# Six-axis arc welding robot arm

## Who needs it
Metalworking shops that weld frames, brackets and seats in batches and can't find enough welders. They want an arm that arrives with its wire feeder, wire spool and torch.

## What it must do
- Reach 1,300 mm from the centre of its base to the wrist.
- Carry 10 kg at the tool mount, torch included, anywhere in its reach, two shifts a day. The load puts up to 10 N m on the wrist's bending joint and 3 N m about the mount's axis.
- Return to a point within ±0.1 mm.
- Swing 300° about the vertical at 150°/s. Turn the torch ±180° at 450°/s.
- Weld at 350 A, 60% duty. No welding current through the arm's structure.
- Keep the torch cable (26 mm thick) clear of clamps and work.

## When things go wrong
- It holds its pose when power fails.
- Swinging, leaning and reaching end at solid stops if control fails. Wear parts may need renewal afterwards.
- Old programs still run after six months switched off, or after a motor change.

## Fits
- Pedestal: top 500 × 350 mm, four M16 threads on a 260 mm square.
- Torch: six M4 screws on a 56 mm circle, one 4 mm dowel.
- Wire: 15 kg spool, ISO 544 D300.
- Control cabinet: 220 V three-phase, 3 kW on average.
- Gas: 6 mm tubes.

## Limits
- Mass ready to weld, with a full spool: 230 kg.
- Spatter, grinding dust and splashes: IP54.

## Business
- 1,200 a year.
- Cost to build: at most €7,000 without feeder and torch.
- Processes and suppliers are open.

# The design

## What a 10 kg torch load asks of the joints
I put the shoulder 155 mm ahead of the vertical axis and 435 mm up. The lower arm is 615 mm long; the wrist lies 200 mm above and 640 mm ahead of the elbow. Reach is 155 + 615 + √(200² + 640²) = 1,440 mm, so at 1,300 mm the elbow is still bent and the wrist can be steered.

At full stretch, axis 2 holds about 535 N m and axis 3 about 163 N m (estimates). About the vertical the arm stores some 330 J at 169°/s (2.95 rad/s), which means 76 kg m². The 1,225 N m peak of axis 1 reaches that speed in 76 × 2.95 / 1,225 = 0.18 s.

## Four choices that shape the arm

| Question | Chosen | Loses |
|---|---|---|
| Torch cable | Through axes 4 and 6 | Outside: at a bend of eight diameters its loop stands 200 mm off the arm, among the clamps |
| Drive of axis 3 | At the elbow; motor and reducer, 10 kg, cost axis 2 61 N m | Motor at the shoulder with a push rod: more joints, and the rod limits how far the arm folds |
| Drive of axis 1 | Motor beside a hollow reducer | Motor in line: it fills the centre, where ten cables and tubes must pass |
| Drive of axis 6 | Motor in the forearm, gears round the passage | Hollow reducer at the flange: one like axis 4's weighs 2.7 kg and costs axis 2 about 36 N m |

## Six drives

Torque is motor rating times reduction, before losses.

| Axis | Motor | Reduction | Motor gives / reducer bears | Holds |
|---|---|---|---|---|
| 1 | 1.5 kW | 92/24 × 32.54 = 124.7 | 599 / 490 N m | no weight |
| 2 | 2 kW | 121 | 774 / 412 | 535 |
| 3 | 1 kW | 121 | 387 / 167 | 163 |
| 4 | 400 W | 48/30 × 50 = 80 | 102 / 76 | 10, plus about 2 for the wrist |
| 5 | 150 W | 32/16 × 50 = 100 | 48 / 17 | 10, plus about 2 |
| 6 | 150 W | 48/14 × 24/16 × 68/12 = 29.1 | 14 / – | 3 |

Axes 1 to 3 use cycloidal reducers, whose own main bearings carry the links. Axes 4 and 5 use strain wave reducers with crossed roller bearings, each helped by a ball bearing. The motors are bought 220 V servos with brakes and absolute encoders.

## Turning a flange that is a tube
The flange has a 45 mm bore, which leaves the 26 mm cable 19 mm of room. It runs in a 60 × 90 crossed roller bearing. A belt, a bevel pair and a transfer shaft bring the drive to a ring gear round the bore. The shaft lies 40 mm off the axis in the thicker ear of the wrist, with 40 − 14 − 22.5 = 3.5 mm of metal between its bore and the passage.

Plain gears would let the torch rattle. A second, thin ring gear is sprung against the first with 3.6 N m, more than the 3 N m the load can apply.

## Castings, gears and sheet at 1,200 a year
The cost aim decides the large pieces. A welded base would need jigs and hand work 1,200 times; a core makes its cable box, tunnel and deck in one pour. Iron also suits the lower arm. Aluminium would save about 13 of its 21 kg, but the same walls would bend 2.4 times as far. From the elbow outward mass counts more, so castings there are aluminium.

| Pieces | Material | Process and what it asks |
|---|---|---|
| Base, turret, lower arm | ductile iron | cored sand casting, milled; walls of 8 to 9 mm, draft, 2.5 mm of stock |
| Elbow housing (T6), forearm, cable cover | aluminium A356 | sand casting, milled |
| Wrist body, cheek covers, belt cover | aluminium A356 | gravity die casting; shapes that draw from the die |
| Centre gear, motor pinion, transfer shaft, ring gears | 16MnCr5 | turned, hobbed, case-hardened; room for the hob to run out |
| Cable sleeve, output hub, input shafts, trunnion, stop bushes | steel C45 | turned |
| Tool flange | stainless steel 420 | turned, drilled |
| Large pulleys, caps, seal ring, bearing plate | aluminium 6061-T6 | turned, milled |
| Lids, small plates, saddle clamps | mild steel S235 | laser cut, some bent; no tools to pay for |
| Feeder and spool brackets, root ring | steel S355 | laser cut; feeder bracket bent |
| Guide tube, sleeve liners | acetal | turned |
| Lead drum | acetal | injection moulded; 2 mm wall, 1° draft |
| Gaskets | rubber NBR | die cut |
| Ring gear springs | spring steel | coiled |
| Battery board | FR4 | etched |

Reducers, motors, bearings, seals, belts, small pulleys, the bevel pair, connectors, feeder and torch are bought.

## Cables through turning joints
Ten lines rise through a lined 48 mm passage in axis 1 and arch freely above it, so the twist spreads over their length. A 31 mm conduit takes the lines for the elbow and beyond through the hollow lower arm. The flat leads of motors 5 and 6 roll in loops round a guide tube at axis 4; the torch cable has the tube's 45 mm bore to itself.

The welding cable has 70 mm²: 350 × √0.6 = 271 A on average heating, or 3.9 A/mm². It runs outside the lower arm to the feeder. Plastic under the feeder, round the torch and at the wire guide keeps its current off the arm.

## When control or power fails
On axes 1 to 3, lugs meet bolts through polyurethane just beyond the working range. Pads and bolts are the parts to renew. In the worst crash a bolt takes about 85 kN. That would put an estimated 300 MPa on a base lug 36 mm wide, whose iron yields at 320: too close for a part that stops a runaway arm. The lug is therefore 52 mm wide and carries at most 300 × 36 / 52 = 208 MPa. At the 115 kN that shears the bolt it carries 208 × 115 / 85 = 281 MPa, so the bolt is the weaker of the two. The extra width costs 6° of swing.

The encoder battery holds 5.2 Ah and gives 0.3 mA: 17,300 hours, about two years.

## Assembly and service
Reducer 1 goes into the turret, and the turret onto the base. Then come motor 1, the shoulder, the lower arm and the elbow built on the bench. The forearm, the bench-built wrist, cables and covers follow. Pairs of gauge holes across axes 1 to 5, and notches on axis 6, restore zero after a motor change.

The screws of reducer 1 sit under the base's deck, so the robot must leave its pedestal to change it. I accept that for a clear cable passage.

## Check against the brief
- **Reach:** met, 1,440 mm for 1,300.
- **10 kg everywhere, two shifts:** missed on axis 2 at full stretch. It holds 535 N m against a life rating of 412, though the peak is 1,029. Work there shortens the reducer's life. Before release axis 2 needs the next size, an RV-80E, which bears 784 N m; it asks for a larger seat in the turret, a larger hub on the lower arm and stops set further out, and adds a few kilograms and some cost. The model still has the smaller reducer, with its seat, hub and stops. Axis 3's estimate lies only 4 N m under its rating, which shows nothing yet: its load must be worked out from weighed parts, and above 167 it needs an RV-40E. The wrist joints meet theirs, but 10 N m lets a full 10 kg sit only 2 mm beyond the mount's face.
- **±0.1 mm:** to be tested. Gear play on axis 1 alone allows 0.18 / 69 / 32.54 × 1,440 = 0.12 mm, or ±0.06, at full reach. Its reducer's lost motion, up to 1 arc minute by catalogue, adds 0.42 mm if a point is met from both sides; programs must then come from one side, or the reducer be picked for less.
- **Swing and torch turn:** met, 328° at 169°/s for 300° at 150, and ±210° at 520°/s for ±180° at 450. With axis 4 at its end too, the torch cable twists (190 + 210) / 0.82 = 488° a metre, which its maker must confirm or the controller limit.
- **Welding duty and insulation:** to be tested.
- **Torch cable clear:** met at the elbow, where it enters the guide tube 40 mm past the feeder; to be tested at the wrist, where the forearm is open below and the cable can bow out.
- **Pose without power:** met. Axis 2's brake holds 12 × 121 = 1,452 N m, axis 3's 605, and those of axes 4 to 6 120, 50 and 15.
- **Solid stops:** fitted on axes 1 to 3, to be tested. Axes 4 to 6 rely on the controller.
- **Old programs:** met for storage; to be tested after a motor change.
- **Pedestal, torch, spool and gas:** met for torch (six M4 on 56 mm, 4 mm dowel), spool (50 mm hub) and gas (6 mm unions). The foot's holes fit the 260 mm square, but it is 449 × 306 mm, and stands 33 mm over the rear edge if the threads are centred on the top: the buyer must say whether that will do, or the rear box gets shorter.
- **Supply:** 220 V met; 3 kW on average to be tested.
- **Mass:** met by estimate, 170 + 23 = 193 kg of 230.
- **IP54:** to be tested. The turret's bowl is partly open above and drains, so there it rests on the seals of the motors and their plugs.
- **€7,000:** not costed; quotes for castings, reducers and motors are needed before release. Iron castings, laser-cut sheet and catalogue motors serve it.

Two more thin margins rest on estimates. The conduit has 455 mm free over axis 2 and needs about 445, the welding cable 630 and 610, the torch cable 820 and 791 in all: each must be tried over the full ranges, and lengthened if they pull. The small gear of axis 6 carries an estimated 1,415 MPa of an allowed 1,500 at its full lasting torque, 12 N m, which needs a full tooth calculation.

design.py (build123d, millimetres) builds the pieces and their assembly, and ends with product, the parts list, where each made piece names the folder of its shop programs. Its other words: bodies: what moves as one, the first standing still; joins: how the copies of a body hold; joints: a tree, each at 0 in the pose drawn; couples: gears, screws, belts and cables; cables: drawn only; order: each copy with the way it comes from, and how far; show: about six seconds of the product at work; stands: false if it is held, hung or bolted down; mounted: what a wall, door or bench holds; yearly: how many are made in a year; spec: the ratings, loads, sizes and flows of such a product; drives: what moves each axis; tools: tool points with their payload; tolerances: datums, sizes and fits that matter, by piece. Part 1 of 6:

FILE: design.py
"""A six-axis arc welding robot with a hollow wrist, its wire feeder, spool and torch.

Each link is drawn in its own frame, with x forward, y to the robot's left and z up.
"""
import functools
import math
from collections import namedtuple

from build123d import *


# ---------------------------------------------------------------- Axes and pose
SHOULDER_X, SHOULDER_Z = 155, 435
ARM_LENGTH, ELBOW_RISE, FOREARM_LENGTH, FLANGE_X = 615, 200, 640, 100
ARM_LEAN, ELBOW_LIFT, WRIST_DROP = 16, 6, 86
RANGES = {1: (-164, 164), 2: (-90, 85), 3: (-80, 150), 4: (-190, 190), 5: (-105, 130), 6: (-210, 210)}  # from zero, where the arm stands upright and the forearm and wrist point ahead

BASE = Rot(0, 0, -90)
ARM = BASE * Pos(SHOULDER_X, 0, SHOULDER_Z) * Rot(0, -ARM_LEAN, 0)
ELBOW = ARM * Pos(0, 0, ARM_LENGTH) * Rot(0, -ELBOW_LIFT, 0)
FOREARM = ELBOW * Pos(0, 0, ELBOW_RISE)
WRIST = FOREARM * Pos(FOREARM_LENGTH, 0, 0) * Rot(0, WRIST_DROP, 0)

# ---------------------------------------------------------------- Drawing aids
# A place on a face square to X is (y, z), square to Y (x, z), square to Z (x, y). A side such as "-Y" is the way a face looks.
Land = namedtuple("Land", "side level outline height", defaults=(7,))
Bore = namedtuple("Bore", "side level at steps lead", defaults=(0.5,))  # steps: (diameter, depth) from the mouth inward; a third number is that step's own lead-in
Holes = namedtuple("Holes", "side level spots d depth kind sink fine", defaults=("clear", None, None))  # sink: (diameter, depth) of a counterbore; fine: a fine pitch
Gear = namedtuple("Gear", "module teeth shift start end")
ADD, CUT, KEEP = Mode.ADD, Mode.SUBTRACT, Mode.INTERSECT
ORIGIN = (0, 0)
DRAFT, STOCK = 1.5, 2.5
PITCH = {3: 0.5, 4: 0.7, 5: 0.8, 6: 1, 8: 1.25, 10: 1.5, 12: 1.75, 14: 2, 16: 2}
CLEAR = {3: 3.4, 4: 4.5, 5: 5.5, 6: 6.6, 8: 9, 10: 11, 14: 15}
HEADS = {3: 5.5, 4: 7, 5: 8.5, 6: 10, 8: 13, 10: 16, 12: 18, 14: 21, 16: 24}
PLAY, WIDE_PLAY = 0.04, 0.08  # off a spigot that slips in, and off one of 100 or more
PRESS, LIGHT_PRESS, FINE_PRESS = 0.02, 0.01, 0.005  # of a press fit, of a thin bearing ring (k5, N7), and of the journal of a miniature bearing
BUSH_PRESS, ACETAL_PRESS = 0.04, 0.08  # of a steel bush in aluminium, and of a tube of acetal in metal
GROOVE_DEPTH, GROOVE_WIDTH = 0.8, 1.4  # in cords of the O-ring, which is squeezed by a fifth and fills 70%
GASKET_FREE, GASKET = 1.5, 1.2  # a flat rubber gasket as cut, and as squeezed
CLAMP_GAP = 0.2  # under a ring that clamps a bearing, so that it bears on the bearing alone
DIAMOND_PLAY = 0.02  # off the head of a diamond pin
BOND = 0.03  # on a seat whose bearing slips in with retaining compound


def polar(radius, angle, about=ORIGIN):
    return about[0] + radius * math.cos(math.radians(angle)), about[1] + radius * math.sin(math.radians(angle))


def bolt_circle(diameter, count, first=0, about=ORIGIN):
    return [polar(diameter / 2, first + 360 * k / count, about) for k in range(count)]


def grid(us, vs):
    return [(u, v) for u in us for v in vs]


def point(side, level, at=ORIGIN):
    u, v = at
    return Vector({"X": (level, u, v), "Y": (u, level, v), "Z": (u, v, level)}[side[-1]])


def sense(side):
    return -1 if side[0] == "-" else 1


def way(side):
    return point(side, sense(side))


def plane(side, level):
    """The plane at that level whose own x and y are the two numbers of a place."""
    along, across = point(side, 0, (1, 0)), point(side, 0, (0, 1))
    return Plane(point(side, level), x_dir=along, z_dir=along.cross(across))


def facing(side, level, at=ORIGIN, turn=0):
    """Where a part goes whose own z looks toward that side."""
    return Plane(point(side, level, at), x_dir=point(side, 0, polar(1, turn)), z_dir=way(side)).location


# An outline is a string drawn anticlockwise round circles (u, v, radius); a negative radius makes a hollow.
def circle(diameter, at=ORIGIN):
    return [(*at, diameter / 2)]


def rounded(*corners):
    """The outline of a polygon whose corners (u, v, radius) are rounded."""
    circles = []
    for before, (u, v, radius), after in zip(corners[-1:] + corners[:-1], corners, corners[1:] + corners[:1]):
        a, b = (Vector(p[0] - u, p[1] - v).normalized() for p in (before, after))
        centre = Vector(u, v) + (a + b).normalized() * radius / math.sin(math.radians(a.get_angle(b)) / 2)
        circles.append((centre.X, centre.Y, math.copysign(radius, b.cross(a).Z)))
    return circles


def oblong(u0, u1, v0, v1, radius):
    return rounded((u0, v0, radius), (u1, v0, radius), (u1, v1, radius), (u0, v1, radius))


def inset(outline, by):
    return [(u, v, r - by) for u, v, r in outline]


def swung(outline, angle):
    return [(*polar(v, angle + 90, polar(u, angle)), r) for u, v, r in outline]


def bends(outline):
    """For each circle of an outline: where the string meets it, the middle of its arc, and where it leaves."""
    pairs = zip(outline, outline[1:] + outline[:1])
    normals = [math.degrees(math.atan2(b[1] - a[1], b[0] - a[0]) - math.acos((a[2] - b[2]) / math.dist(a[:2], b[:2]))) for a, b in pairs]
    arcs = []
    for (u, v, r), first, last in zip(outline, normals[-1:] + normals[:-1], normals):
        sweep = (last - first) % 360 - 360 * (r < 0)
        arcs.append([polar(r, first + sweep * share, (u, v)) for share in (0, 0.5, 1)])
    return arcs


def sketch(outline):
    if len(outline) == 1:
        return Face(Wire.make_circle(outline[0][2], Plane(outline[0][:2])))
    arcs = bends(outline)
    return Face(Wire([edge for arc, onward in zip(arcs, arcs[1:] + arcs[:1]) for edge in (Edge.make_three_point_arc(*arc), Edge.make_line(arc[2], onward[0]))]))


def prism(axis, outline, start, end, mode=ADD, draft=0):
    """Extrudes an outline from one level to another; with draft it narrows on the way."""
    face = plane(axis, start) * sketch(outline)
    onward = point(axis, end - start)
    return extrude(face if face.normal_at().dot(onward) > 0 else -face, onward.length, taper=draft, mode=mode)


def parted(axis, outline, start, parting, end, mode=ADD):
    """A prism of a casting, with draft both ways from the parting."""
    halves = [prism(axis, outline, parting, level, Mode.PRIVATE, DRAFT) for level in (start, end)]
    return add(halves[0] + halves[1], mode=mode)


def chamfered(profile):
    """The corners (diameter, level) of a turned section; a third number breaks that corner by so much."""
    corners = []
    for before, here, after in zip(profile[-1:] + profile[:-1], profile, profile[1:] + profile[:1]):
        if len(here) == 2:
            corners.append(here)
            continue
        for other in (before, after):
            share = here[2] / math.hypot((other[0] - here[0]) / 2, other[1] - here[1])
            corners.append((here[0] + share * (other[0] - here[0]), here[1] + share * (other[1] - here[1])))
    return corners


def turned(side, profile, at=ORIGIN, mode=ADD):
    """Revolves a section of corners (diameter, level) about an axis."""
    section = Face(Wire.make_polygon([point(side, level, (at[0], at[1] - d / 2)) for d, level in chamfered(profile)]))
    return revolve(section, Axis(point(side, 0, at), way(side)), mode=mode)


def tube(outer, inner, start, end):
    return [(inner, start), (outer, start), (outer, end), (inner, end)]


def lofted(axis, rows, mode=ADD, ruled=False):
    """Lofts through rows of (level, face)."""
    return loft([plane(axis, level) * face for level, face in rows], ruled=ruled, mode=mode)


def face_off(*lands):
    for land in lands:
        prism(land.side, land.outline, land.level, land.level + sense(land.side) * land.height, CUT)


def bore_out(*bores):
    for side, level, at, steps, lead in bores:
        mouth = [(0, -1), (steps[0][0] + 2 * lead, -1), (steps[0][0] + 2 * lead, 0), (steps[0][0], lead)] if lead else [(0, 0), (steps[0][0], 0)]
        walls = [corner for (d, depth, *_), (onward, _, *broken) in zip(steps, [*steps[1:], (0, 0)]) for corner in ((d, depth), (onward, depth, *broken))]
        turned(side, [(d, level - sense(side) * depth, *broken) for d, depth, *broken in mouth + walls], at, CUT)


def ring_recess(inside, cord, floor=0):
    """The step at the mouth of a bore in which an O-ring lies round a spigot."""
    return round(inside + 2 * GROOVE_WIDTH * cord, 1), floor + GROOVE_DEPTH * cord


def ring_groove(seat, bore, level, cord):
    """The corners, by rising level, of a groove in a spigot whose O-ring seals in that bore."""
    root, half = bore - 2 * GROOVE_DEPTH * cord, GROOVE_WIDTH * cord / 2
    return [(seat, level - half), (root, level - half), (root, level + half), (seat, level + half)]


def pitch_of(holes):
    return holes.fine or PITCH.get(holes.d, 0)


def plug_taps(side, level, spots, depth, sink=None):
    """For screw plugs DIN 908 M10 x 1."""
    return Holes(side, level, spots, 10, depth, "through tap", sink, 1)


def tap_drill(holes):
    """Diameter and depth of the core hole of a blind thread."""
    return round(holes.d - pitch_of(holes), 2), holes.depth + math.ceil(2.5 * pitch_of(holes))


def zero_mark(side, level, at, depth=6):
    """One of two holes side by side across a joint, which the two pins of a gauge enter only when the axis stands at zero."""
    return Holes(side, level, [at], 4, depth, "ream to floor")


def drill(*patterns, frame=Location()):
    for holes in patterns:
        steps = ([holes.sink] if holes.sink else []) + [(holes.d, holes.depth)] + ([tap_drill(holes)] if holes.kind == "tap" else [(holes.d - 0.2, holes.depth + 1)] * (holes.kind == "ream"))
        section, top = [(0, 0)], 0
        for d, depth in steps:
            section += [(d, top), (d, depth)]
            top = depth
        if holes.kind == "countersunk":
            section = [(0, 0), (holes.sink[0], 0), (holes.d, holes.sink[1]), (holes.d, top)]
        section = [(d, holes.level - sense(holes.side) * depth) for d, depth in section + [(0, top)]]
        add([frame * turned(holes.side, section, at, Mode.PRIVATE) for at in holes.spots], mode=CUT)


def blend(part, radius, where=lambda at: True):
    """Rounds the corners where the last feature meets the rest."""
    fillet([edge for edge in part.edges(Select.NEW) if where(edge.position_at(0.5))], radius)


def edges_at(part, axis, level):
    return [edge for edge in part.edges() if all(abs(edge.position_at(t).dot(way(axis)) - level) < 1e-3 for t in (0, 0.3, 0.7))]


# ---------------------------------------------------------------- Stops of axes 2 and 3: a lug on the lower arm, with a pad on each flank, runs between two bolts
# The pads take an overrun at the speeds of teaching and welding unharmed. At full speed and reach, 240 J on axis 2 and 330 J on axis 1, they go solid and the links
# spring with some 85 kN on a bolt M16, which shears at 115; axis 3 puts 32 kN on a bolt M12, which shears at 62. Pads and bolts are then renewed
# The seats outlast the bolts: the lug of the base carries at most 208 MPa at its root, and 281 when the bolt shears, in ductile iron 500-7, which yields at 320, and the bushes of axis 3 press 170 MPa on A356-T6, which bears 265.
Stop = namedtuple("Stop", "about y radius angle half pad bolt boss span")  # half: of the lug, in degrees; boss: its radius round a bolt; span: how far it turns against the bolts
OVERRUN = 1.5  # degrees from the end of the range to the touch
STOP_2 = Stop(ORIGIN, -63.5, 112, 67, 15, 25, 16, 22, RANGES[2])
STOP_3 = Stop((0, ARM_LENGTH), -73, 92, -84, 9, 20, 12, 24, (-RANGES[3][1], -RANGES[3][0]))
PAD_TAP = Holes("+Z", 0.5, [ORIGIN], 6, 10.5, "tap")  # from just above the flank, which has draft


def stop_spots(stop, about):
    reach = stop.pad + HEADS[stop.bolt] / 2
    beyond = stop.half + math.degrees(math.atan2(reach, stop.radius)) + OVERRUN
    return [polar(round(math.hypot(reach, stop.radius)), round(stop.angle + end + side * beyond), about) for end, side in zip(stop.span, (-1, 1))]


def stop_bosses(stop, about, root):
    """The outline of the boss under each bolt, which widens toward the hub."""
    return [[(*at, stop.boss), (*polar(root, math.degrees(math.atan2(at[1] - about[1], at[0] - about[0])), about), stop.boss + 6)] for at in stop_spots(stop, about)]


def stop_lug(stop, root):
    """Its corners at the level of its root, where it is wider by its draft."""
    inner, outer, more = stop.radius - stop.pad / 2, stop.radius + stop.pad / 2 + 2, (stop.y - root) * math.tan(math.radians(DRAFT))
    return [polar(radius, stop.angle + side * (stop.half + math.degrees(more / radius)), stop.about) for radius, side in ((inner, -1), (inner, 1), (outer, 1), (outer, -1))]


def pad_places(stop):
    flanks = [(stop.angle + side * stop.half, side) for side in (-1, 1)]
    return [Plane(point("Y", stop.y, polar(stop.radius, angle, stop.about)), x_dir=way("Y"), z_dir=point("Y", 0, polar(side, angle + 90))).location for angle, side in flanks]


# ---------------------------------------------------------------- Base
FOOT_FRONT, FOOT_REAR, FOOT_HALF, FOOT_THICK = 166, -283, 153, 20
DRUM_D, DRUM_TOP, DRUM_WALL = 300, 153, 9
BOX_FRONT, BOX_TOP, TUNNEL_HALF, BOX_WALL = -213, 134, 82, 8
LUG_1_FRONT, LUG_1_HALF, LUG_1_HIGH, LUG_1_BLEND = 176, 26, 32, 20
LUG_1_BACK = 120  # behind the lug the wall of the drum is filled out to this flat
STOP_1_AT, STOP_1_Z, STOP_1_RING = (-170, 0), 155, 36  # a bolt in a polyurethane ring under the turret meets the lug at 165 degrees
DECK_UNDER, DECK_TOP = 32, 48  # the floor of the drum, which carries reducer 1
BASE_SOLE = Land("-Z", 0, oblong(-340, 220, -200, 200, 40))
BASE_BACK = Land("-X", FOOT_REAR, oblong(-200, 200, -50, 190, 40), 9)
BASE_UNDERDECK = Land("-Z", DECK_UNDER, circle(146), 4)
BASE_DECK = Land("+Z", DECK_TOP + 4, circle(230), 4)
SLEEVE_SEAT = 57
BASE_PILOT = Bore("+Z", DECK_TOP + 4, ORIGIN, [(150, 4), (SLEEVE_SEAT, 22)])
SLEEVE_MOUTH = Bore("-Z", DECK_UNDER, ORIGIN, [(SLEEVE_SEAT, 2)], 1)
ANCHOR_HOLES = Holes("-Z", 0, grid((-130, 130), (-130, 130)), 18, FOOT_THICK + 1)
FOOT_DOWELS = Holes("-Z", 0, [(-172, -122), (-172, 122)], 10, FOOT_THICK + 1, "ream")
CARRIER_1_HOLES = Holes("-Z", DECK_UNDER, bolt_circle(122, 12, 15), CLEAR[10], DECK_TOP - DECK_UNDER)
SLEEVE_TAPS = Holes("-Z", DECK_UNDER, bolt_circle(72, 4, 45), 5, 9, "tap")
FLOOR_BOSS, FLOOR_SCREWS = 8, grid((-47, 47), (9,))  # on bosses in the rear box, so that the connector plate presses its gasket all along the floor
BACK_TAPS = Holes("-X", FOOT_REAR, grid((-142, 142), (14, 120)) + [(0, 121)] + FLOOR_SCREWS, 5, 10, "tap")
BASE_EARTH_TAP = Holes("-X", BOX_FRONT - 22, [(-112, 104)], 6, 12, "tap")  # on a boss in the rear box
CARRIER_1_DOWEL = Holes("+Z", DECK_TOP, [polar(61, 0)], 8, 8, "ream")
DRUM_DRAINS = Holes("+Y", DRUM_D / 2, [(x, DECK_TOP + 4.5) for x in (-40, 40)], 10, 28)  # what the bowl drains into the drum runs out here
# Grease of axis 1 goes in at a plug on the left of the drum, along a rib under the deck and up through the reducer, and out at a plug in the floor of the turret
GREASE_1_AT, GREASE_1_Z = (0, 64), (DECK_UNDER + DECK_TOP) / 2
GREASE_1_PLUG = Holes("+Y", DRUM_D / 2 + 1, [(GREASE_1_AT[0], GREASE_1_Z)], 10, 14, "tap", fine=1)
GREASE_1_WAY = Holes("+Y", GREASE_1_PLUG.level, GREASE_1_PLUG.spots, tap_drill(GREASE_1_PLUG)[0], GREASE_1_PLUG.level - GREASE_1_AT[1] + 6, "blind")
GREASE_1_PORT = Bore("+Z", DECK_TOP, GREASE_1_AT, [(15, 2 * GROOVE_DEPTH), (9, DECK_TOP - GREASE_1_Z)], 0)
BASE_MARK = zero_mark("+X", LUG_1_FRONT, (0, DRUM_TOP - 10))
ENTRY_X, ENTRY_WINDOW = -DRUM_D / 2 - 2, oblong(-62, 62, 10, DECK_UNDER + 4, 6)  # where the harness leaves the tunnel


def drum_room():
    bore = DRUM_D - 2 * DRUM_WALL - 4
    with BuildPart() as room:
        turned("Z", [(0, DECK_TOP + 4 + STOCK), (166, DECK_TOP + 4 + STOCK), (180, DECK_TOP), (bore - 6, DECK_TOP, 6), (bore, DRUM_TOP + 1), (0, DRUM_TOP + 1)])
        prism("Z", oblong(LUG_1_BACK, 200, -100, 100, 5), DECK_TOP - 1, DRUM_TOP + 2, CUT, DRAFT)
    return room.part


def base_lug():
    """It widens into the drum at both flanks, and a gusset carries it from below."""
    root, foot, under = DRUM_D / 2 + 3, LUG_1_HALF + 1.6 * LUG_1_BLEND, DRUM_TOP - LUG_1_HIGH
    half = [(LUG_1_BACK + 8, foot, 1), (root - 17, foot, 1), (root, LUG_1_HALF + 1, LUG_1_BLEND), (LUG_1_FRONT + 1, LUG_1_HALF + 1, 3)]
    with BuildPart() as lug:
        prism("Z", rounded(*[(x, -y, r) for x, y, r in half], *half[::-1]), under - 2 * LUG_1_BLEND, DRUM_TOP - 1, draft=1.1)
        prism("Y", rounded((LUG_1_BACK, 0, 1), (200, 0, 1), (200, under + 14, 1), (root, under - 4, LUG_1_BLEND), (LUG_1_BACK, under - 100, 1)), -70, 70, CUT)
    return lug.part


@functools.cache
def base_skin():
    with BuildPart() as skin:
        half = [(FOOT_REAR - 5.5, FOOT_HALF, 5), (BOX_FRONT, FOOT_HALF, 8), (BOX_FRONT, TUNNEL_HALF, 14), (-80, TUNNEL_HALF, 8)]
        prism("Z", rounded(*[(x, -y, r) for x, y, r in half], *half[::-1]), -STOCK, BOX_TOP, draft=1.1)
        fillet(edges_at(skin, "Z", BOX_TOP), 2)
        turned("Z", [(0, -STOCK), (DRUM_D + 2, -STOCK), (DRUM_D - 4, DRUM_TOP, 1.5), (0, DRUM_TOP)])
        blend(skin, 5, lambda at: at.Z > 0)
        prism("Z", oblong(-320, 200, -200, 200, 5), -STOCK, FOOT_THICK)
        blend(skin, 4)
        prism("Z", rounded((FOOT_REAR - 5.4, -FOOT_HALF, 5), (FOOT_FRONT, -FOOT_HALF, 14), (FOOT_FRONT, FOOT_HALF, 14), (FOOT_REAR - 5.4, FOOT_HALF, 5)), -STOCK, DRUM_TOP + 1, KEEP, 1.1)
        add(base_lug())
        add(drum_room(), mode=CUT)
    return skin.part


@functools.cache
def base_room():
    """The rear box, the cable tunnel and the room under the deck."""
    with BuildPart() as room:
        half = [(FOOT_REAR - 20, FOOT_HALF - 20, 5), (BOX_FRONT - BOX_WALL - 2, FOOT_HALF - 20, 6), (BOX_FRONT - BOX_WALL - 2, TUNNEL_HALF - 10, 18), (ENTRY_X, TUNNEL_HALF - 10, 6)]
        prism("Z", rounded(*[(x, -y, r) for x, y, r in half], *half[::-1]), 8, BOX_TOP - BOX_WALL)
        corners = [(x, TUNNEL_HALF - 16, 6) for x in (ENTRY_X + 10, ENTRY_X - 20)]
        prism("Z", [*[(x, -y, r) for x, y, r in corners[::-1]], (*ORIGIN, -DRUM_D / 2), *corners], DECK_TOP, BOX_TOP - BOX_WALL)  # above the deck the tunnel follows the drum, which keeps the wall even
        fillet(edges_at(room, "Z", BOX_TOP - BOX_WALL), 3)
        prism("X", ENTRY_WINDOW, -170, -100)
        turned("Z", [(0, -STOCK), (278, -STOCK), (276, DECK_UNDER + 4, 6), (158, DECK_UNDER + 4), (142, DECK_UNDER - STOCK), (0, DECK_UNDER - STOCK)])
        prism("Y", circle(24, GREASE_1_PLUG.spots[0]), GREASE_1_AT[1] + 12, DRUM_D / 2, CUT)
        for boss in [[(0, 121, 9), (0, 129, 9)], *[[(y, z, FLOOR_BOSS), (y, 0, FLOOR_BOSS)] for y, z in FLOOR_SCREWS]]:
            prism("X", boss, FOOT_REAR - 30, FOOT_REAR + 22, CUT)
        (y, z), = BASE_EARTH_TAP.spots
        prism("X", [(y, z, 10), (-FOOT_HALF, z, 10)], BOX_FRONT, BASE_EARTH_TAP.level, CUT, 3)  # the earth boss runs into the side wall, which feeds it
    return room.part


@functools.cache
def base_casting():
    with BuildPart() as casting:
        add(base_skin())
        add(base_room(), mode=CUT)
    return casting.part


def make_base():
    with BuildPart() as base:
        add(base_casting())
        face_off(BASE_SOLE, BASE_BACK, BASE_UNDERDECK, BASE_DECK)
        bore_out(BASE_PILOT, SLEEVE_MOUTH, GREASE_1_PORT)
        drill(ANCHOR_HOLES, FOOT_DOWELS, CARRIER_1_HOLES, SLEEVE_TAPS, BACK_TAPS, BASE_EARTH_TAP, CARRIER_1_DOWEL, DRUM_DRAINS, GREASE_1_PLUG, GREASE_1_WAY, BASE_MARK)
    return base.part


# ---------------------------------------------------------------- Turret
SHOULDER = (SHOULDER_X, SHOULDER_Z)
BOWL_UNDER, BOWL_FLOOR, BOWL_RIM, BOWL_WALL = 156, 170, 295, 9
BOWL_START = -8  # degrees, within the ear
BOWL_ROWS = [  # height, then the radius every 30 degrees from there round the left
    (140, (176, 178, 166, 159, 158, 158, 158, 158, 158, 158, 158, 157)),
    (200, (178, 187, 175, 166, 165, 165, 165, 165, 164, 163, 161, 158)),
    (260, (192, 204, 189, 175, 173, 173, 173, 173, 171, 161, 153, 148)),
    (320, (214, 230, 206, 184, 180, 181, 181, 181, 170, 130, 116, 123)),
    (380, (227, 253, 220, 191, 186, 187, 187, 185, 150, 74, 60, 86)),
]
EAR_D, EAR_RIGHT, EAR_LEFT = 214, -42, 20
MOTOR_2_Y, EAR_FLOOR = 26, 6  # the shaft of motor 2 ends short of the crank gears, and the pinion stands beyond its tip
SIDE_Y, POST_Y, SKIRT_Z = -195, 186, 98
SIDE_OUTLINE = rounded((-168, 186, 30), (52, 186, 32), (52, 244, 45), (-2, 292, 45), (-168, 292, 8))
SOCKET_AT, SOCKET_TOP, CONDUIT_D, CUFF_D, CUFF_LENGTH = (36, -168), 252, 31, 36, 15
COLLAR_D, COLLAR_UNDER = 48, SOCKET_TOP - CUFF_LENGTH  # inside the cable box a collar closes the socket round the cuff
MOTOR_1_TURN, GEAR_1_CENTRES = 78, 87
MOTOR_1_AT = polar(GEAR_1_CENTRES, MOTOR_1_TURN)
STOP_2_SPOTS, STOP_2_BOSSES, STOP_2_Y = stop_spots(STOP_2, SHOULDER), stop_bosses(STOP_2, SHOULDER, 102), EAR_RIGHT - 8
POST_XS = (-62, 18)
TURRET_SKIRT = Land("-Z", SKIRT_Z, circle(310))
TURRET_SEAT_1 = Bore("-Z", SKIRT_Z, ORIGIN, [(182, 21), (150, 40), (90 + BOND, 49, 1), (82, 50), (68, 58, 1), (58, 78)])
CASE_1_TAPS = Holes("-Z", SKIRT_Z, bolt_circle(204, 8, MOTOR_1_TURN + 22.5), 10, 20, "tap")
STOP_1_BOSS = 46
STOP_1_LAND = Land("-Z", STOP_1_Z, circle(STOP_1_BOSS + 4, STOP_1_AT), 4)
STOP_1_TAP = Holes("-Z", STOP_1_Z, [STOP_1_AT], 16, 28, "tap")
MOTOR_1_PAD = rounded(*[(*at, 21) for at in bolt_circle(161, 4, MOTOR_1_TURN + 45, MOTOR_1_AT)])
MOTOR_1_LAND = Land("+Z", BOWL_FLOOR, [(*at, 40) for at in bolt_circle(71, 4, MOTOR_1_TURN + 45, MOTOR_1_AT)], 4)
MOTOR_1_SEAT = Bore("+Z", BOWL_FLOOR, MOTOR_1_AT, [ring_recess(95, 2), (95, 6), (44, 52)], 0)
MOTOR_1_TAPS = Holes("+Z", BOWL_FLOOR, bolt_circle(130, 4, MOTOR_1_TURN + 45, MOTOR_1_AT), 8, 17, "tap")
TURRET_RIM = Land("+Z", BOWL_RIM, oblong(-260, -40, -260, 260, 25))
LID_TAPS = Holes("+Z", BOWL_RIM, [polar(170, angle) for angle in (114, 147, 180, 208)] + [(-156, -184), (-62, -184)], 5, 10, "tap")
CONDUIT_SOCKET = Holes("+Z", BOWL_RIM, [SOCKET_AT], CUFF_D, BOWL_RIM - 215, "blind")
EAR_FACE = Land("-Y", EAR_RIGHT, circle(196, SHOULDER), 11)
TURRET_SEAT_2 = Bore("-Y", EAR_RIGHT, SHOULDER, [(160, 21)])
CASE_2_TAPS = Holes("-Y", EAR_RIGHT, bolt_circle(175, 16, 11.25, SHOULDER), 8, 18, "tap")
STOP_2_LANDS = [Land("-Y", STOP_2_Y, inset(boss, -1), 10) for boss in STOP_2_BOSSES]
STOP_2_TAPS = Holes("-Y", STOP_2_Y, STOP_2_SPOTS, STOP_2.bolt, 28, "tap")
DRAIN_HOLES = Holes("+Z", BOWL_FLOOR - 2, [polar(136, angle) for angle in (20, 135, 190, 240)], 8, 13)
TURRET_SIDE = Land("-Y", SIDE_Y, oblong(-220, 110, 140, 340, 40))
SIDE_TAPS = Holes("-Y", SIDE_Y, [(-135, 193), (-30, 193), (43, 205), (-13, 285), (-90, 285), (-160, 272)], 5, 10, "tap")
MOTOR_2_LAND = Land("+Y", MOTOR_2_Y, circle(182, SHOULDER), 4)
MOTOR_2_SEAT = Bore("+Y", MOTOR_2_Y, SHOULDER, [ring_recess(110, 2), (110, 6), (48, MOTOR_2_Y - EAR_FLOOR + 2)], 0)
MOTOR_2_TAPS = Holes("+Y", MOTOR_2_Y, bolt_circle(145, 4, 45, SHOULDER), 8, 14, "tap")
TURRET_POSTS = Land("+Y", POST_Y, oblong(-120, 70, 140, 330, 25))
POST_TAPS = Holes("+Y", POST_Y, grid(POST_XS, (208, 268)), 8, 14, "tap")
POST_THROUGH = Holes("+Y", POST_Y, POST_TAPS.spots[:3], tap_drill(POST_TAPS)[0], 44)  # these core holes run through
EAR_TOP = SHOULDER_Z + EAR_D / 2
EAR_CROWN = Land("+Z", EAR_TOP - 2.5, oblong(SHOULDER_X - 30, SHOULDER_X + 30, -50, 30, 5), 4)  # a flat right across it, for the collar of an eyebolt
EAR_PLUG = plug_taps("+Z", EAR_TOP, [(SHOULDER_X - 30, -12)], 50, (16, 9))
GEAR_PLUG = plug_taps("+Z", BOWL_FLOOR - 1, [polar(60, 255)], 32, (16, 3))  # the outlet for the grease of axis 1
HARNESS_X, HARNESS_Z = -57, 196
HARNESS_TAPS = Holes("+Z", HARNESS_Z + 3, grid((HARNESS_X - 19,), (-100, -74)), 5, 13, "tap", (20, 3))  # on two posts, for the plate that holds the harness
EYE_TAPS = [Holes("+Z", BOWL_RIM, [(-104, 122), (-84, -168)], 12, 21, "tap"), Holes("+Z", EAR_CROWN.level, [(SHOULDER_X, -10)], 12, 22, "tap")]  # for three eyebolts DIN 580 to lift the robot by: one on the crown of the ear, where its eye turns free, and two under the lid
TURRET_MARKS = [zero_mark("+X", 185, (0, BOWL_UNDER + 10)), zero_mark("+X", SHOULDER_X + EAR_D / 2, (EAR_RIGHT + 12, SHOULDER_Z))]


def bowl(wall=0):
    """Rows of the bowl's outside, or of its inside."""
    rows = []
    for z, radii in BOWL_ROWS:
        leaning = [1 + (z > 300 and k > 8) * 0.7 for k in range(12)]
        points = [polar(radius - wall * more, BOWL_START + 30 * k) for k, (radius, more) in enumerate(zip(radii, leaning))]
        rows.append((z + (wall > 0) * (z > 300), Face(Wire([Edge.make_spline([Vector(p) for p in points], periodic=True, parameters=list(range(13)))]))))
    return rows


@functools.cache
def turret_sky():
    """What lies above the rim of the bowl, which sweeps up toward the ear."""
    with BuildPart() as sky:
        prism("Y", rounded((-260, BOWL_RIM + STOCK, 5), (70, BOWL_RIM + STOCK, 330), (290, 390, 5), (290, 440, 5), (-260, 440, 5)), -20, 260)
        prism("Y", rounded((-260, BOWL_RIM + STOCK, 5), (26, BOWL_RIM + STOCK, 70), (180, 410, 5), (-260, 410, 5)), -260, -20)
        prism("Y", circle(202, SHOULDER), -260, -20)
    return sky.part


@functools.cache
def turret_ear():
    with BuildPart() as ear:
        outline = [(*SHOULDER, EAR_D / 2), (2, 372, -48), (62, 330, 14), (171, 122, 10), (303, 190, -118)]
        parted("Y", outline, EAR_RIGHT + 1, 0, EAR_LEFT)
        fillet(edges_at(ear, "Y", EAR_RIGHT + 1) + edges_at(ear, "Y", EAR_LEFT), 4)
        turned("Y", [(0, EAR_RIGHT - STOCK), (190, EAR_RIGHT - STOCK), (194, EAR_RIGHT + 2), (0, EAR_RIGHT + 2)], SHOULDER)
        turned("Y", [(0, MOTOR_2_Y + STOCK), (174, MOTOR_2_Y + STOCK), (178, EAR_LEFT + 2), (184, EAR_LEFT - 1), (0, EAR_LEFT - 1)], SHOULDER)
        turned("Y", [(0, EAR_FLOOR), (130, EAR_FLOOR, 4), (136, EAR_RIGHT + 19), (152, EAR_RIGHT + 18), (155, EAR_RIGHT - 4), (0, EAR_RIGHT - 4)], SHOULDER, CUT)
        prism("Y", [(*SHOULDER, -EAR_D / 2 + 4), (30, 372, 6), (30, 190, 6), (138, 190, 10), (168, 316, 8)], EAR_LEFT + 1, -28, CUT, DRAFT)
    return ear.part


@functools.cache
def turret_fittings():
    """The socket of the conduit on the right, the two posts for the spool on the left, and the skirt that takes reducer 1."""
    with BuildPart() as fittings:
        turned("Z", [(0, 194), (28, 196), (48, 212), (50, SOCKET_TOP, 2), (0, SOCKET_TOP)], SOCKET_AT)
        for x in POST_XS:
            prism("Y", [(x, 190, 17), (x, 270, 17)], 130, POST_Y + STOCK, draft=4)
        turned("Z", [(0, SKIRT_Z - 9), (224, SKIRT_Z - 9), (228, BOWL_UNDER - 8), (254, BOWL_UNDER + 4), (0, BOWL_UNDER + 4)])
        parted("Y", oblong(-300, 300, SKIRT_Z - 4.8, 400, 5), -220, 0, 220, KEEP)
        turned("Z", [(0, STOP_1_Z - STOCK), (STOP_1_BOSS - 2, STOP_1_Z - STOCK), (STOP_1_BOSS, 194), (0, 224)], STOP_1_AT)
    return fittings.part


@functools.cache
def turret_room():
    """The inside of the bowl and of the cable box."""
    with BuildPart() as room:
        lofted("Z", bowl(BOWL_WALL))
        prism("Z", circle(600), BOWL_FLOOR - 2, 100, CUT)
        prism("Y", inset(rounded((-168, 186, 30), (52, 186, 32), (52, 244, 45), (-2, 292, 45), (-168, 292, 19)), 14), -60, SIDE_Y - 20)
        ceiling = BOWL_RIM - BOWL_WALL
        prism("Y", rounded((-154, 250, 5), (22, 250, 5), (-16, ceiling, 30), (-154, ceiling, 5)), -60, SIDE_Y + 18)  # behind the frame of the side plate the roof is as thin as the bowl
        prism("Z", MOTOR_1_PAD, BOWL_FLOOR + STOCK, 150, CUT)
        for at in MOTOR_1_TAPS.spots:
            prism("Z", circle(20, at), BOWL_FLOOR + STOCK, 150, CUT)
        for at in LID_TAPS.spots[:4]:
            turned("Z", [(0, 250), (20, 276), (20, 310), (0, 310)], at, CUT)
        for at in EYE_TAPS[0].spots:
            turned("Z", [(0, 256), (30, 264), (30, 310), (0, 310)], at, CUT)
        for at in HARNESS_TAPS.spots:
            prism("Z", circle(18, at), 150, HARNESS_Z + STOCK, CUT, DRAFT)
        turned("Z", [(0, COLLAR_UNDER), (COLLAR_D, COLLAR_UNDER, 2), (COLLAR_D, BOWL_RIM), (0, BOWL_RIM)], SOCKET_AT, CUT)
        add(turret_ear(), mode=CUT)
    return room.part


@functools.cache
def turret_gear_room():
    """The cored room for reducer 1 and the centre gear."""
    with BuildPart() as room:
        turned("Z", [(0, SKIRT_Z - 10), (176, SKIRT_Z - 10), (176, SKIRT_Z + 18), (144, SKIRT_Z + 18), (144, SKIRT_Z + 37), (84, SKIRT_Z + 37), (84, SKIRT_Z + 46), (52, SKIRT_Z + 46), (52, BOWL_FLOOR + 8), (0, BOWL_FLOOR + 8)])
    return room.part


@functools.cache
def turret_skin():
    with BuildPart() as skin:
        lofted("Z", bowl())
        add(turret_sky(), mode=CUT)
        add(turret_ear())
        blend(skin, 12, lambda at: at.Y < EAR_RIGHT + 2 and 200 < at.Z < 300)
        parted("Y", oblong(-300, 300, BOWL_UNDER - 1, 600, 5), -220, 0, 220, KEEP)
        prism("Y", inset(rounded((-168, 186, 30), (52, 186, 32), (52, 244, 45), (-8, BOWL_RIM + 1, 45), (-168, BOWL_RIM + 1, 8)), -4.8), -1, SIDE_Y - STOCK, draft=1.2)  # the cable box
        blend(skin, 10, lambda at: at.Y < -120 and at.Z < BOWL_RIM)
        add(turret_fittings())
        blend(skin, 6, lambda at: at.Y > 140)
        for boss in STOP_2_BOSSES:
            prism("Y", boss, 0, STOP_2_Y - STOCK, draft=DRAFT)
    return skin.part


@functools.cache
def turret_casting():
    with BuildPart() as casting:
        add(turret_skin())
        add(turret_room(), mode=CUT)
        add(turret_gear_room(), mode=CUT)
    return casting.part


def make_turret():
    with BuildPart() as turret:
        add(turret_casting())
        face_off(TURRET_SKIRT, STOP_1_LAND, MOTOR_1_LAND, TURRET_RIM, EAR_CROWN, EAR_FACE, *STOP_2_LANDS, TURRET_SIDE, MOTOR_2_LAND, TURRET_POSTS)
        bore_out(TURRET_SEAT_1, MOTOR_1_SEAT, TURRET_SEAT_2, MOTOR_2_SEAT)
        drill(CASE_1_TAPS, STOP_1_TAP, MOTOR_1_TAPS, LID_TAPS, CONDUIT_SOCKET, CASE_2_TAPS, STOP_2_TAPS, DRAIN_HOLES, SIDE_TAPS, MOTOR_2_TAPS, POST_TAPS, POST_THROUGH, EAR_PLUG, GEAR_PLUG, HARNESS_TAPS, *EYE_TAPS, *TURRET_MARKS)
    return turret.part


# ---------------------------------------------------------------- Lower arm
ELBOW_AT = (0, ARM_LENGTH)
HUB_2_D, HUB_3_D, ARM_PARTING, ARM_WALL = 188, 146, -100, 8
HUB_2_IN, HUB_2_OUT, HUB_3_IN, HUB_3_OUT = -76, -104, -83, -108
ARM_FRONT = [(58, 115), (34, 205), (23, 310), (25, 410), (42, 505)]  # (x, z) between the hubs
ARM_REAR = [(-87, 505), (-100, 400), (-106, 290), (-105, 180), (-99, 80)]
ARM_CROWN = [(-110, -108), (0, -117), (100, -141), (200, -159), (310, -165), (420, -158), (520, -141), (615, -123), (705, -114)]  # (z, y) along the outer face
ARM_BELLY = [(-110, -77), (-10, -77), (90, -78), (200, -86), (310, -91), (430, -88), (535, -84), (620, -84), (705, -84)]  # and along the inner one
CLAMP_SPOTS, CLAMP_Y, SADDLE_HOLE = [(-30, 204), (-30, 404)], -162, 20
ARM_SCOOPS = [[(0, 0, 85), (-42, 128, 44)], [(*ELBOW_AT, 65), (-38, 500, 38)]]
DIP_X, DIP_Y, DIP_Z, DIP_RADIUS = -58, -112, 600, 150  # behind the upper scoop the rear wall, which carries the sideways bending, dips in one wide curve to let the conduit loop
HUB_2_SCREWS = [polar(42, 13 + side + step) for side in (0, 180) for step in (-37, 0, 37)]
HUB_3_SCREWS = [polar(30, side + step, ELBOW_AT) for side in (0, 180) for step in (-39, 0, 39)]
HUB_2_BACK = Land("+Y", HUB_2_IN, circle(190), 5)
HUB_3_BACK = Land("+Y", HUB_3_IN, circle(150, ELBOW_AT), 5)
HUB_2_PILOT = Bore("+Y", HUB_2_IN, ORIGIN, [(128, 4)])
HUB_3_PILOT = Bore("+Y", HUB_3_IN, ELBOW_AT, [(100, 4)])
HUB_2_FACE = Land("-Y", HUB_2_OUT, circle(156), 5)
HUB_3_FACE = Land("-Y", HUB_3_OUT, circle(114, ELBOW_AT), 5)
HUB_2_HOLES = Holes("-Y", HUB_2_OUT, HUB_2_SCREWS, CLEAR[14], 25)
HUB_3_HOLES = Holes("-Y", HUB_3_OUT, HUB_3_SCREWS, CLEAR[10], 22)
HUB_2_PLUG = plug_taps("-Y", HUB_2_OUT, [polar(46, -74)], 25)
HUB_3_PLUG = plug_taps("-Y", HUB_3_OUT, [polar(34, 94, ELBOW_AT)], 22)
GREASE_PORTS = [Bore("+Y", level - 4, plug.spots[0], [(15, 2 * GROOVE_DEPTH)], 0) for level, plug in ((HUB_2_IN, HUB_2_PLUG), (HUB_3_IN, HUB_3_PLUG))]  # for an O-ring under each plug
CLAMP_LANDS = [Land("-Y", CLAMP_Y, oblong(x - 45, x + 45, z - 22, z + 22, 12), 6) for x, z in CLAMP_SPOTS]
TOOLING_HOLES = Holes("+Y", -76, [(x + side, z) for x, z in ((-42, 126), (-38, 504)) for side in (-22, 22)], 7, 20)  # it is machined from these, and the scoops drain through them
CLAMP_TAPS = Holes("-Y", CLAMP_Y, [(x + side, z) for x, z in CLAMP_SPOTS for side in (-SADDLE_HOLE, SADDLE_HOLE)], 5, 8, "tap")
HUB_DOWELS = [Holes("+Y", HUB_2_IN - 4, [polar(46, 106)], 10, 11, "ream to floor"), Holes("+Y", HUB_3_IN - 4, [polar(34, 274, ELBOW_AT)], 8, 9, "ream to floor")]
LUG_2_BACK, LUG_2_FILL = -98, [(*polar(STOP_2.radius, STOP_2.angle + side * STOP_2.half), 28) for side in (-1, 1)] + circle(120)  # behind the lug of axis 2 the wall is filled out to this level, down to the hub
MARK_3_X = -13
ARM_MARKS = [zero_mark("+X", HUB_2_D / 2, (-90, 0)), zero_mark("+Z", ARM_LENGTH + HUB_3_D / 2, (MARK_3_X, -96))]


def arm_section(level, wall):
    """The arm's outline seen along the axes: the two hubs, and the bow between them."""
    by = wall + abs(level - ARM_PARTING) * math.tan(math.radians(DRAFT))
    low, high = HUB_2_D / 2 - by, HUB_3_D / 2 - by
    a, b, c, d = polar(low, 21), polar(high, -19, ELBOW_AT), polar(high, 171, ELBOW_AT), polar(low, 186)
    front = Edge.make_spline([Vector(p) for p in (a, *[(x - by, z) for x, z in ARM_FRONT], b)], [Vector(polar(1, 111)), Vector(polar(1, 71))])
    rear = Edge.make_spline([Vector(p) for p in (c, *[(x + by, z) for x, z in ARM_REAR], d)], [Vector(polar(1, 261)), Vector(polar(1, 276))])
    return level, Face(Wire([front, Edge.make_three_point_arc(b, polar(high, 90, ELBOW_AT), c), rear, Edge.make_three_point_arc(d, polar(low, 270), a)]))


def arm_flanks(wall):
    """The slab between the arm's crowned outer face and its inner one."""
    def row(z, outer, middle):
        outer += wall
        top = Edge.make_three_point_arc((middle - 130, outer + 12), (middle, outer), (middle + 130, outer + 12))
        return z, Face(Wire([top, *Wire.make_polygon([(middle + 130, outer + 12), (middle + 130, -40), (middle - 130, -40), (middle - 130, outer + 12)], close=False).edges()]))
    with BuildPart() as slab:
        lofted("Z", [row(z, y, -44 * max(0, math.sin(math.pi * z / ARM_LENGTH))) for z, y in ARM_CROWN])
        belly = [Vector(y - wall, z) for z, y in ARM_BELLY]
        beyond = Wire.make_polygon([belly[-1], belly[-1] + (0, 20), (0, belly[-1].Y + 20), (0, belly[0].Y - 20), belly[0] - (0, 20), belly[0]], close=False)
        lofted("X", [(x, Face(Wire([Edge.make_spline(belly), *beyond.edges()]))) for x in (-250, 250)], CUT, ruled=True)
    return slab.part


@functools.cache
def arm_skin():
    with BuildPart() as skin:
        lofted("Y", [arm_section(level, 0) for level in (-180, ARM_PARTING, -60)], ruled=True)
        add(arm_flanks(0), mode=KEEP)
        fillet([edge for edge in skin.edges() if abs(edge.tangent_at(0.5).Y) < 0.6 and abs(edge.position_at(0.5).Y - ARM_PARTING) > 0.1], 4)
        for at, d, level in ((ORIGIN, HUB_2_D, HUB_2_IN), (ELBOW_AT, HUB_3_D, HUB_3_IN)):
            turned("Y", [(0, level + STOCK), (d - 14, level + STOCK), (d - 10, level - 6), (0, level - 6)], at)
        for stop in (STOP_2, STOP_3):
            extrude(plane("Y", ARM_PARTING) * Face(Wire.make_polygon(stop_lug(stop, ARM_PARTING))), stop.y + stop.pad / 2 - ARM_PARTING, taper=DRAFT)
            fillet([edge for edge in skin.edges(Select.LAST) if abs(edge.tangent_at(0.5).Y) > 0.9 and edge.length > stop.pad], 2)
        for x, z in CLAMP_SPOTS:
            prism("Y", [(x - SADDLE_HOLE, z, 10), (x + SADDLE_HOLE, z, 10)], -150, CLAMP_Y - STOCK, draft=8)
        prism("X", circle(2 * DIP_RADIUS, (DIP_Y - DIP_RADIUS, DIP_Z)), DIP_X, -120, CUT)
    return skin.part


@functools.cache
def arm_room():
    """The tunnel between the two hubs that takes the harness."""
    with BuildPart() as room:
        lofted("Y", [arm_section(level, ARM_WALL) for level in (-180, -60)], ruled=True)
        add(arm_flanks(ARM_WALL), mode=KEEP)
        prism("Z", circle(600), 40, -200, CUT)
        prism("Z", circle(600), ARM_LENGTH - 35, 800, CUT)
        for at, d, level in ((ORIGIN, 150, HUB_2_OUT), (ELBOW_AT, 110, HUB_3_OUT)):
            turned("Y", [(0, level - STOCK), (d, level - STOCK), (d + 16, -70), (0, -70)], at, CUT)
        for x, z in CLAMP_SPOTS:
            prism("Y", [(x - SADDLE_HOLE, z, 9), (x + SADDLE_HOLE, z, 9)], -170, -147, CUT)
        prism("Y", LUG_2_FILL, HUB_2_IN - 4, LUG_2_BACK, CUT, 15)
    return room.part


@functools.cache
def arm_scoops():
    with BuildPart() as scoops:
        for outline, level in zip(ARM_SCOOPS, (HUB_2_OUT, HUB_3_OUT)):
            prism("Y", outline, -185, level + 1, draft=2)
        for at, d, level in ((ORIGIN, 150, HUB_2_OUT), (ELBOW_AT, 110, HUB_3_OUT)):
            turned("Y", [(0, level - STOCK), (d, level - STOCK), (d + 16, -70), (0, -70)], at, CUT)
    return scoops.part


@functools.cache
def arm_casting():
    with BuildPart() as casting:
        add(arm_skin())
        add(arm_scoops(), mode=CUT)
        add(arm_room(), mode=CUT)
    return casting.part


def make_lower_arm():
    with BuildPart() as arm:
        add(arm_casting())
        face_off(HUB_2_BACK, HUB_3_BACK, HUB_2_FACE, HUB_3_FACE, *CLAMP_LANDS)
        bore_out(HUB_2_PILOT, HUB_3_PILOT, *GREASE_PORTS)
        drill(HUB_2_HOLES, HUB_3_HOLES, HUB_2_PLUG, HUB_3_PLUG, CLAMP_TAPS, TOOLING_HOLES, *HUB_DOWELS, *ARM_MARKS)
        for place in pad_places(STOP_2) + pad_places(STOP_3):
            drill(PAD_TAP, frame=place)
    return arm.part


# ---------------------------------------------------------------- Elbow housing and its covers, drawn about axis 4
AXIS_3_AT = (0, -ELBOW_RISE)
BARREL_REAR, BARREL_FRONT, BARREL_D, SEAM_D, REDUCER_4_X = 85, 254, 172, 146, 182
HUB_RIGHT, STRUT_LEFT, MOTOR_3_Y, CABLE_COVER_Y, BRACKET_Y, GLAND_3_Y = -55, 40, 20, -82, -44, 42
MOTOR_4_AT, POD_FRONT = (124, 0), 140
POD_CORNERS = [(MOTOR_4_AT[0] + 18, z, 20) for z in (-32, 32)]
BACK_OUTLINE = [(0, 0, BARREL_D / 2), *POD_CORNERS, (0, 0, BARREL_D / 2), (-51, 25, 30), (-51, -25, 30)]
STRUT_OUTLINE = [(*AXIS_3_AT, 84), (218, -56, 22), (125, -45, 20), (50, -62, -54)]
STOP_3_SPOTS, STOP_3_BOSSES, STOP_3_Y = stop_spots(STOP_3, AXIS_3_AT), stop_bosses(STOP_3, AXIS_3_AT, 70), HUB_RIGHT - 7
STOP_BUSH_D, STOP_BUSH_LENGTH = 22, 42  # each stop bolt stands in a steel bush, which spreads its load on the aluminium
GLAND_3_AT = (112, -122)
SIDE_WINDOW = oblong(94, 160, -44, 44, 14)

SIDE_CORNERS = [(176, -68, 40), (226, -30, 36), (226, 52, 36), (150, 84, 60)]  # the front of the cable cover and of its seat
ELBOW_FACE = Land("-Y", HUB_RIGHT, circle(154, AXIS_3_AT), 11)
ELBOW_SEAT_3 = Bore("-Y", HUB_RIGHT, AXIS_3_AT, [(124, 18)])
CASE_3_TAPS = Holes("-Y", HUB_RIGHT, bolt_circle(135, 16, 11.25, AXIS_3_AT), 6, 17, "tap")
STOP_3_LANDS = [Land("-Y", STOP_3_Y, inset(boss, -1), 5) for boss in STOP_3_BOSSES]
STOP_3_SEATS = [Bore("-Y", STOP_3_Y, at, [(STOP_BUSH_D, STOP_BUSH_LENGTH)], 0.5) for at in STOP_3_SPOTS]
BRACKET_LAND = Land("-Y", BRACKET_Y, oblong(-125, -85, -250, -145, 10), 5)
BRACKET_TAPS = Holes("-Y", BRACKET_Y, [(-101, z) for z in (-222, -196, -170)], 8, 17, "tap")
BRACKET_THROUGH = Holes("-Y", BRACKET_Y, BRACKET_TAPS.spots, tap_drill(BRACKET_TAPS)[0], 1 - BRACKET_Y)  # the core holes run through
ELBOW_SIDE = Land("-Y", CABLE_COVER_Y, oblong(30, 290, -120, 130, 40), 8)
CABLE_COVER_TAPS = Holes("-Y", CABLE_COVER_Y, [(116, -52), (160, -56), (212, -4), (212, 30), (132, 72)], 5, 10, "tap")
MOTOR_3_LAND = Land("+Y", MOTOR_3_Y, circle(150, AXIS_3_AT), 4)
MOTOR_3_SEAT = Bore("+Y", MOTOR_3_Y, AXIS_3_AT, [ring_recess(95, 2), (95, 6), (48, 22)], 0)
MOTOR_3_TAPS = Holes("+Y", MOTOR_3_Y, bolt_circle(130, 4, 45, AXIS_3_AT), 8, 16, "tap")
GLAND_3_LAND = Land("+Y", GLAND_3_Y, circle(68, GLAND_3_AT), 4)
GLAND_3_TAPS = Holes("+Y", GLAND_3_Y, bolt_circle(50, 3, 45, GLAND_3_AT), 4, 8, "tap")
ELBOW_BACK = Land("-X", BARREL_REAR, oblong(-130, 210, -100, 130, 20), 8)
ELBOW_SEAT_4 = Bore("-X", BARREL_REAR, ORIGIN, [(150, REDUCER_4_X - BARREL_REAR), (122, REDUCER_4_X - BARREL_REAR + 9)], 0)
CASE_4_TAPS = Holes("-X", REDUCER_4_X, bolt_circle(132, 12, 15), 5, 15, "tap")
BELT_COVER_TAPS = Holes("-X", BARREL_REAR, [polar(79.5, angle) for angle in (85, 140, 220, 275)] + [(150, -40), (150, 40)], 4, 10, "tap")
ELBOW_NOSE = Land("+X", BARREL_FRONT, circle(170), 8)
ELBOW_NOSE_SEAT = Bore("+X", BARREL_FRONT, ORIGIN, [(110 - PRESS, 18), (104, 26)])
SEAL_RING_TAPS = Holes("+X", BARREL_FRONT, bolt_circle(128, 6), 4, 8, "tap")
MOTOR_4_LAND = Land("+X", POD_FRONT, oblong(89, 190, -80, 80, 11), 9)
MOTOR_4_WINDOW = Bore("+X", POD_FRONT, MOTOR_4_AT, [(58, 12)], 0)
DRUM_TAPS = Holes("-X", BARREL_REAR, grid((78,), (-54, 54)), 4, 9, "tap")  # for the lead drum
PLATE_4_TAPS = Holes("+X", POD_FRONT, grid((MOTOR_4_AT[0] - 13, MOTOR_4_AT[0] + 13), (-41, 41)), 5, 10, "tap")
MOTOR_4_RELIEFS = Holes("+X", POD_FRONT, bolt_circle(70, 4, 45, MOTOR_4_AT), 8, 2)  # under the tips of the motor's screws
ELBOW_PLUG = plug_taps("-Z", AXIS_3_AT[1] - 85, [(0, -16)], 33, (16, 5))
ELBOW_MARKS = [zero_mark("+Z", STOP_3_SPOTS[0][1] + STOP_3.boss, (MARK_3_X, -14)), zero_mark("-Z", -SEAM_D / 2 - 2, (BARREL_FRONT - 7, 0), 7)]


@functools.cache
def elbow_pod():
    """The case of the belt, which carries motor 4."""
    with BuildPart() as pod:
        prism("X", [(20, 0, 83), *POD_CORNERS], BARREL_REAR - 9, POD_FRONT + 9)
        prism("Y", oblong(BARREL_REAR - 6, POD_FRONT + STOCK + 4, -200, 200, 10), 10, 170, KEEP, DRAFT)
    return pod.part


@functools.cache
def elbow_barrel():
    with BuildPart() as barrel:
        turned("X", [(0, BARREL_REAR - 9), (BARREL_D, BARREL_REAR - 9), (BARREL_D, 165), (BARREL_D - 8, 205), (SEAM_D + 1, BARREL_FRONT - 6), (SEAM_D, BARREL_FRONT + 9), (0, BARREL_FRONT + 9)])
        parted("Y", oblong(BARREL_REAR - 7, BARREL_FRONT + 4, -200, 200, 10), -100, 0, 100, KEEP)
    return barrel.part


@functools.cache
def elbow_skin():
    with BuildPart() as skin:
        parted("Y", STRUT_OUTLINE, HUB_RIGHT + 6, 0, STRUT_LEFT)
        fillet(edges_at(skin, "Y", HUB_RIGHT + 6), 16)
        fillet(edges_at(skin, "Y", STRUT_LEFT), 3)
        turned("Y", [(0, HUB_RIGHT - STOCK), (152, HUB_RIGHT - STOCK), (158, -20), (0, -20)], AXIS_3_AT)
        blend(skin, 4)
        add(elbow_barrel())
        blend(skin, 8)
        pad = rounded((BARREL_REAR - STOCK - 2, -68, 6), *SIDE_CORNERS, (BARREL_REAR - STOCK - 2, 84, 6))
        prism("Y", inset(pad, -1.8), -1, CABLE_COVER_Y - STOCK, draft=1.2)
        add(elbow_pod())
        parted("Y", oblong(180, 216, 70, BARREL_D / 2 + 7, 4), -30, 0, 12)  # the pad on top
        prism("Y", circle(64, GLAND_3_AT), 20, GLAND_3_Y + STOCK, draft=4)
        for boss in STOP_3_BOSSES:
            prism("Y", boss, 0, STOP_3_Y - STOCK, draft=DRAFT)
        prism("Y", rounded((-116, -238, 14), (-60, -246, 5), (-60, -146, 5), (-116, -154, 14)), 0, BRACKET_Y - STOCK, draft=DRAFT)
        turned("Y", [(0, MOTOR_3_Y + STOCK), (146, MOTOR_3_Y + STOCK), (150, MOTOR_3_Y - 1), (153, MOTOR_3_Y - 1), (155, STRUT_LEFT + 6), (0, STRUT_LEFT + 6)], AXIS_3_AT, CUT)
        turned("Y", [(0, STOP_3_Y - 4), (119, STOP_3_Y - 4), (108, -1, 5), (0, -1)], AXIS_3_AT, CUT)
    return skin.part


@functools.cache
def elbow_room():
    """The barrel, the belt way, the window to the cable cover and the hollow strut."""
    with BuildPart() as room:
        turned("X", [(0, 60), (144, 60), (144, REDUCER_4_X - 3), (116, REDUCER_4_X - 3), (116, 220), (98, 229), (98, 280), (0, 280)])
        prism("X", [(30, 0, 48), (MOTOR_4_AT[0], 0, 31)], 60, POD_FRONT - 9)
        prism("Y", SIDE_WINDOW, 0, CABLE_COVER_Y - 20)
        prism("Y", [(110, -130, 21), (160, -88, 14), (135, -72, 21)], -40, 30)
        prism("Y", circle(36, GLAND_3_AT), 20, GLAND_3_Y + 20)
    return room.part


@functools.cache
def elbow_casting():
    with BuildPart() as casting:
        add(elbow_skin())
        add(elbow_room(), mode=CUT)
    return casting.part
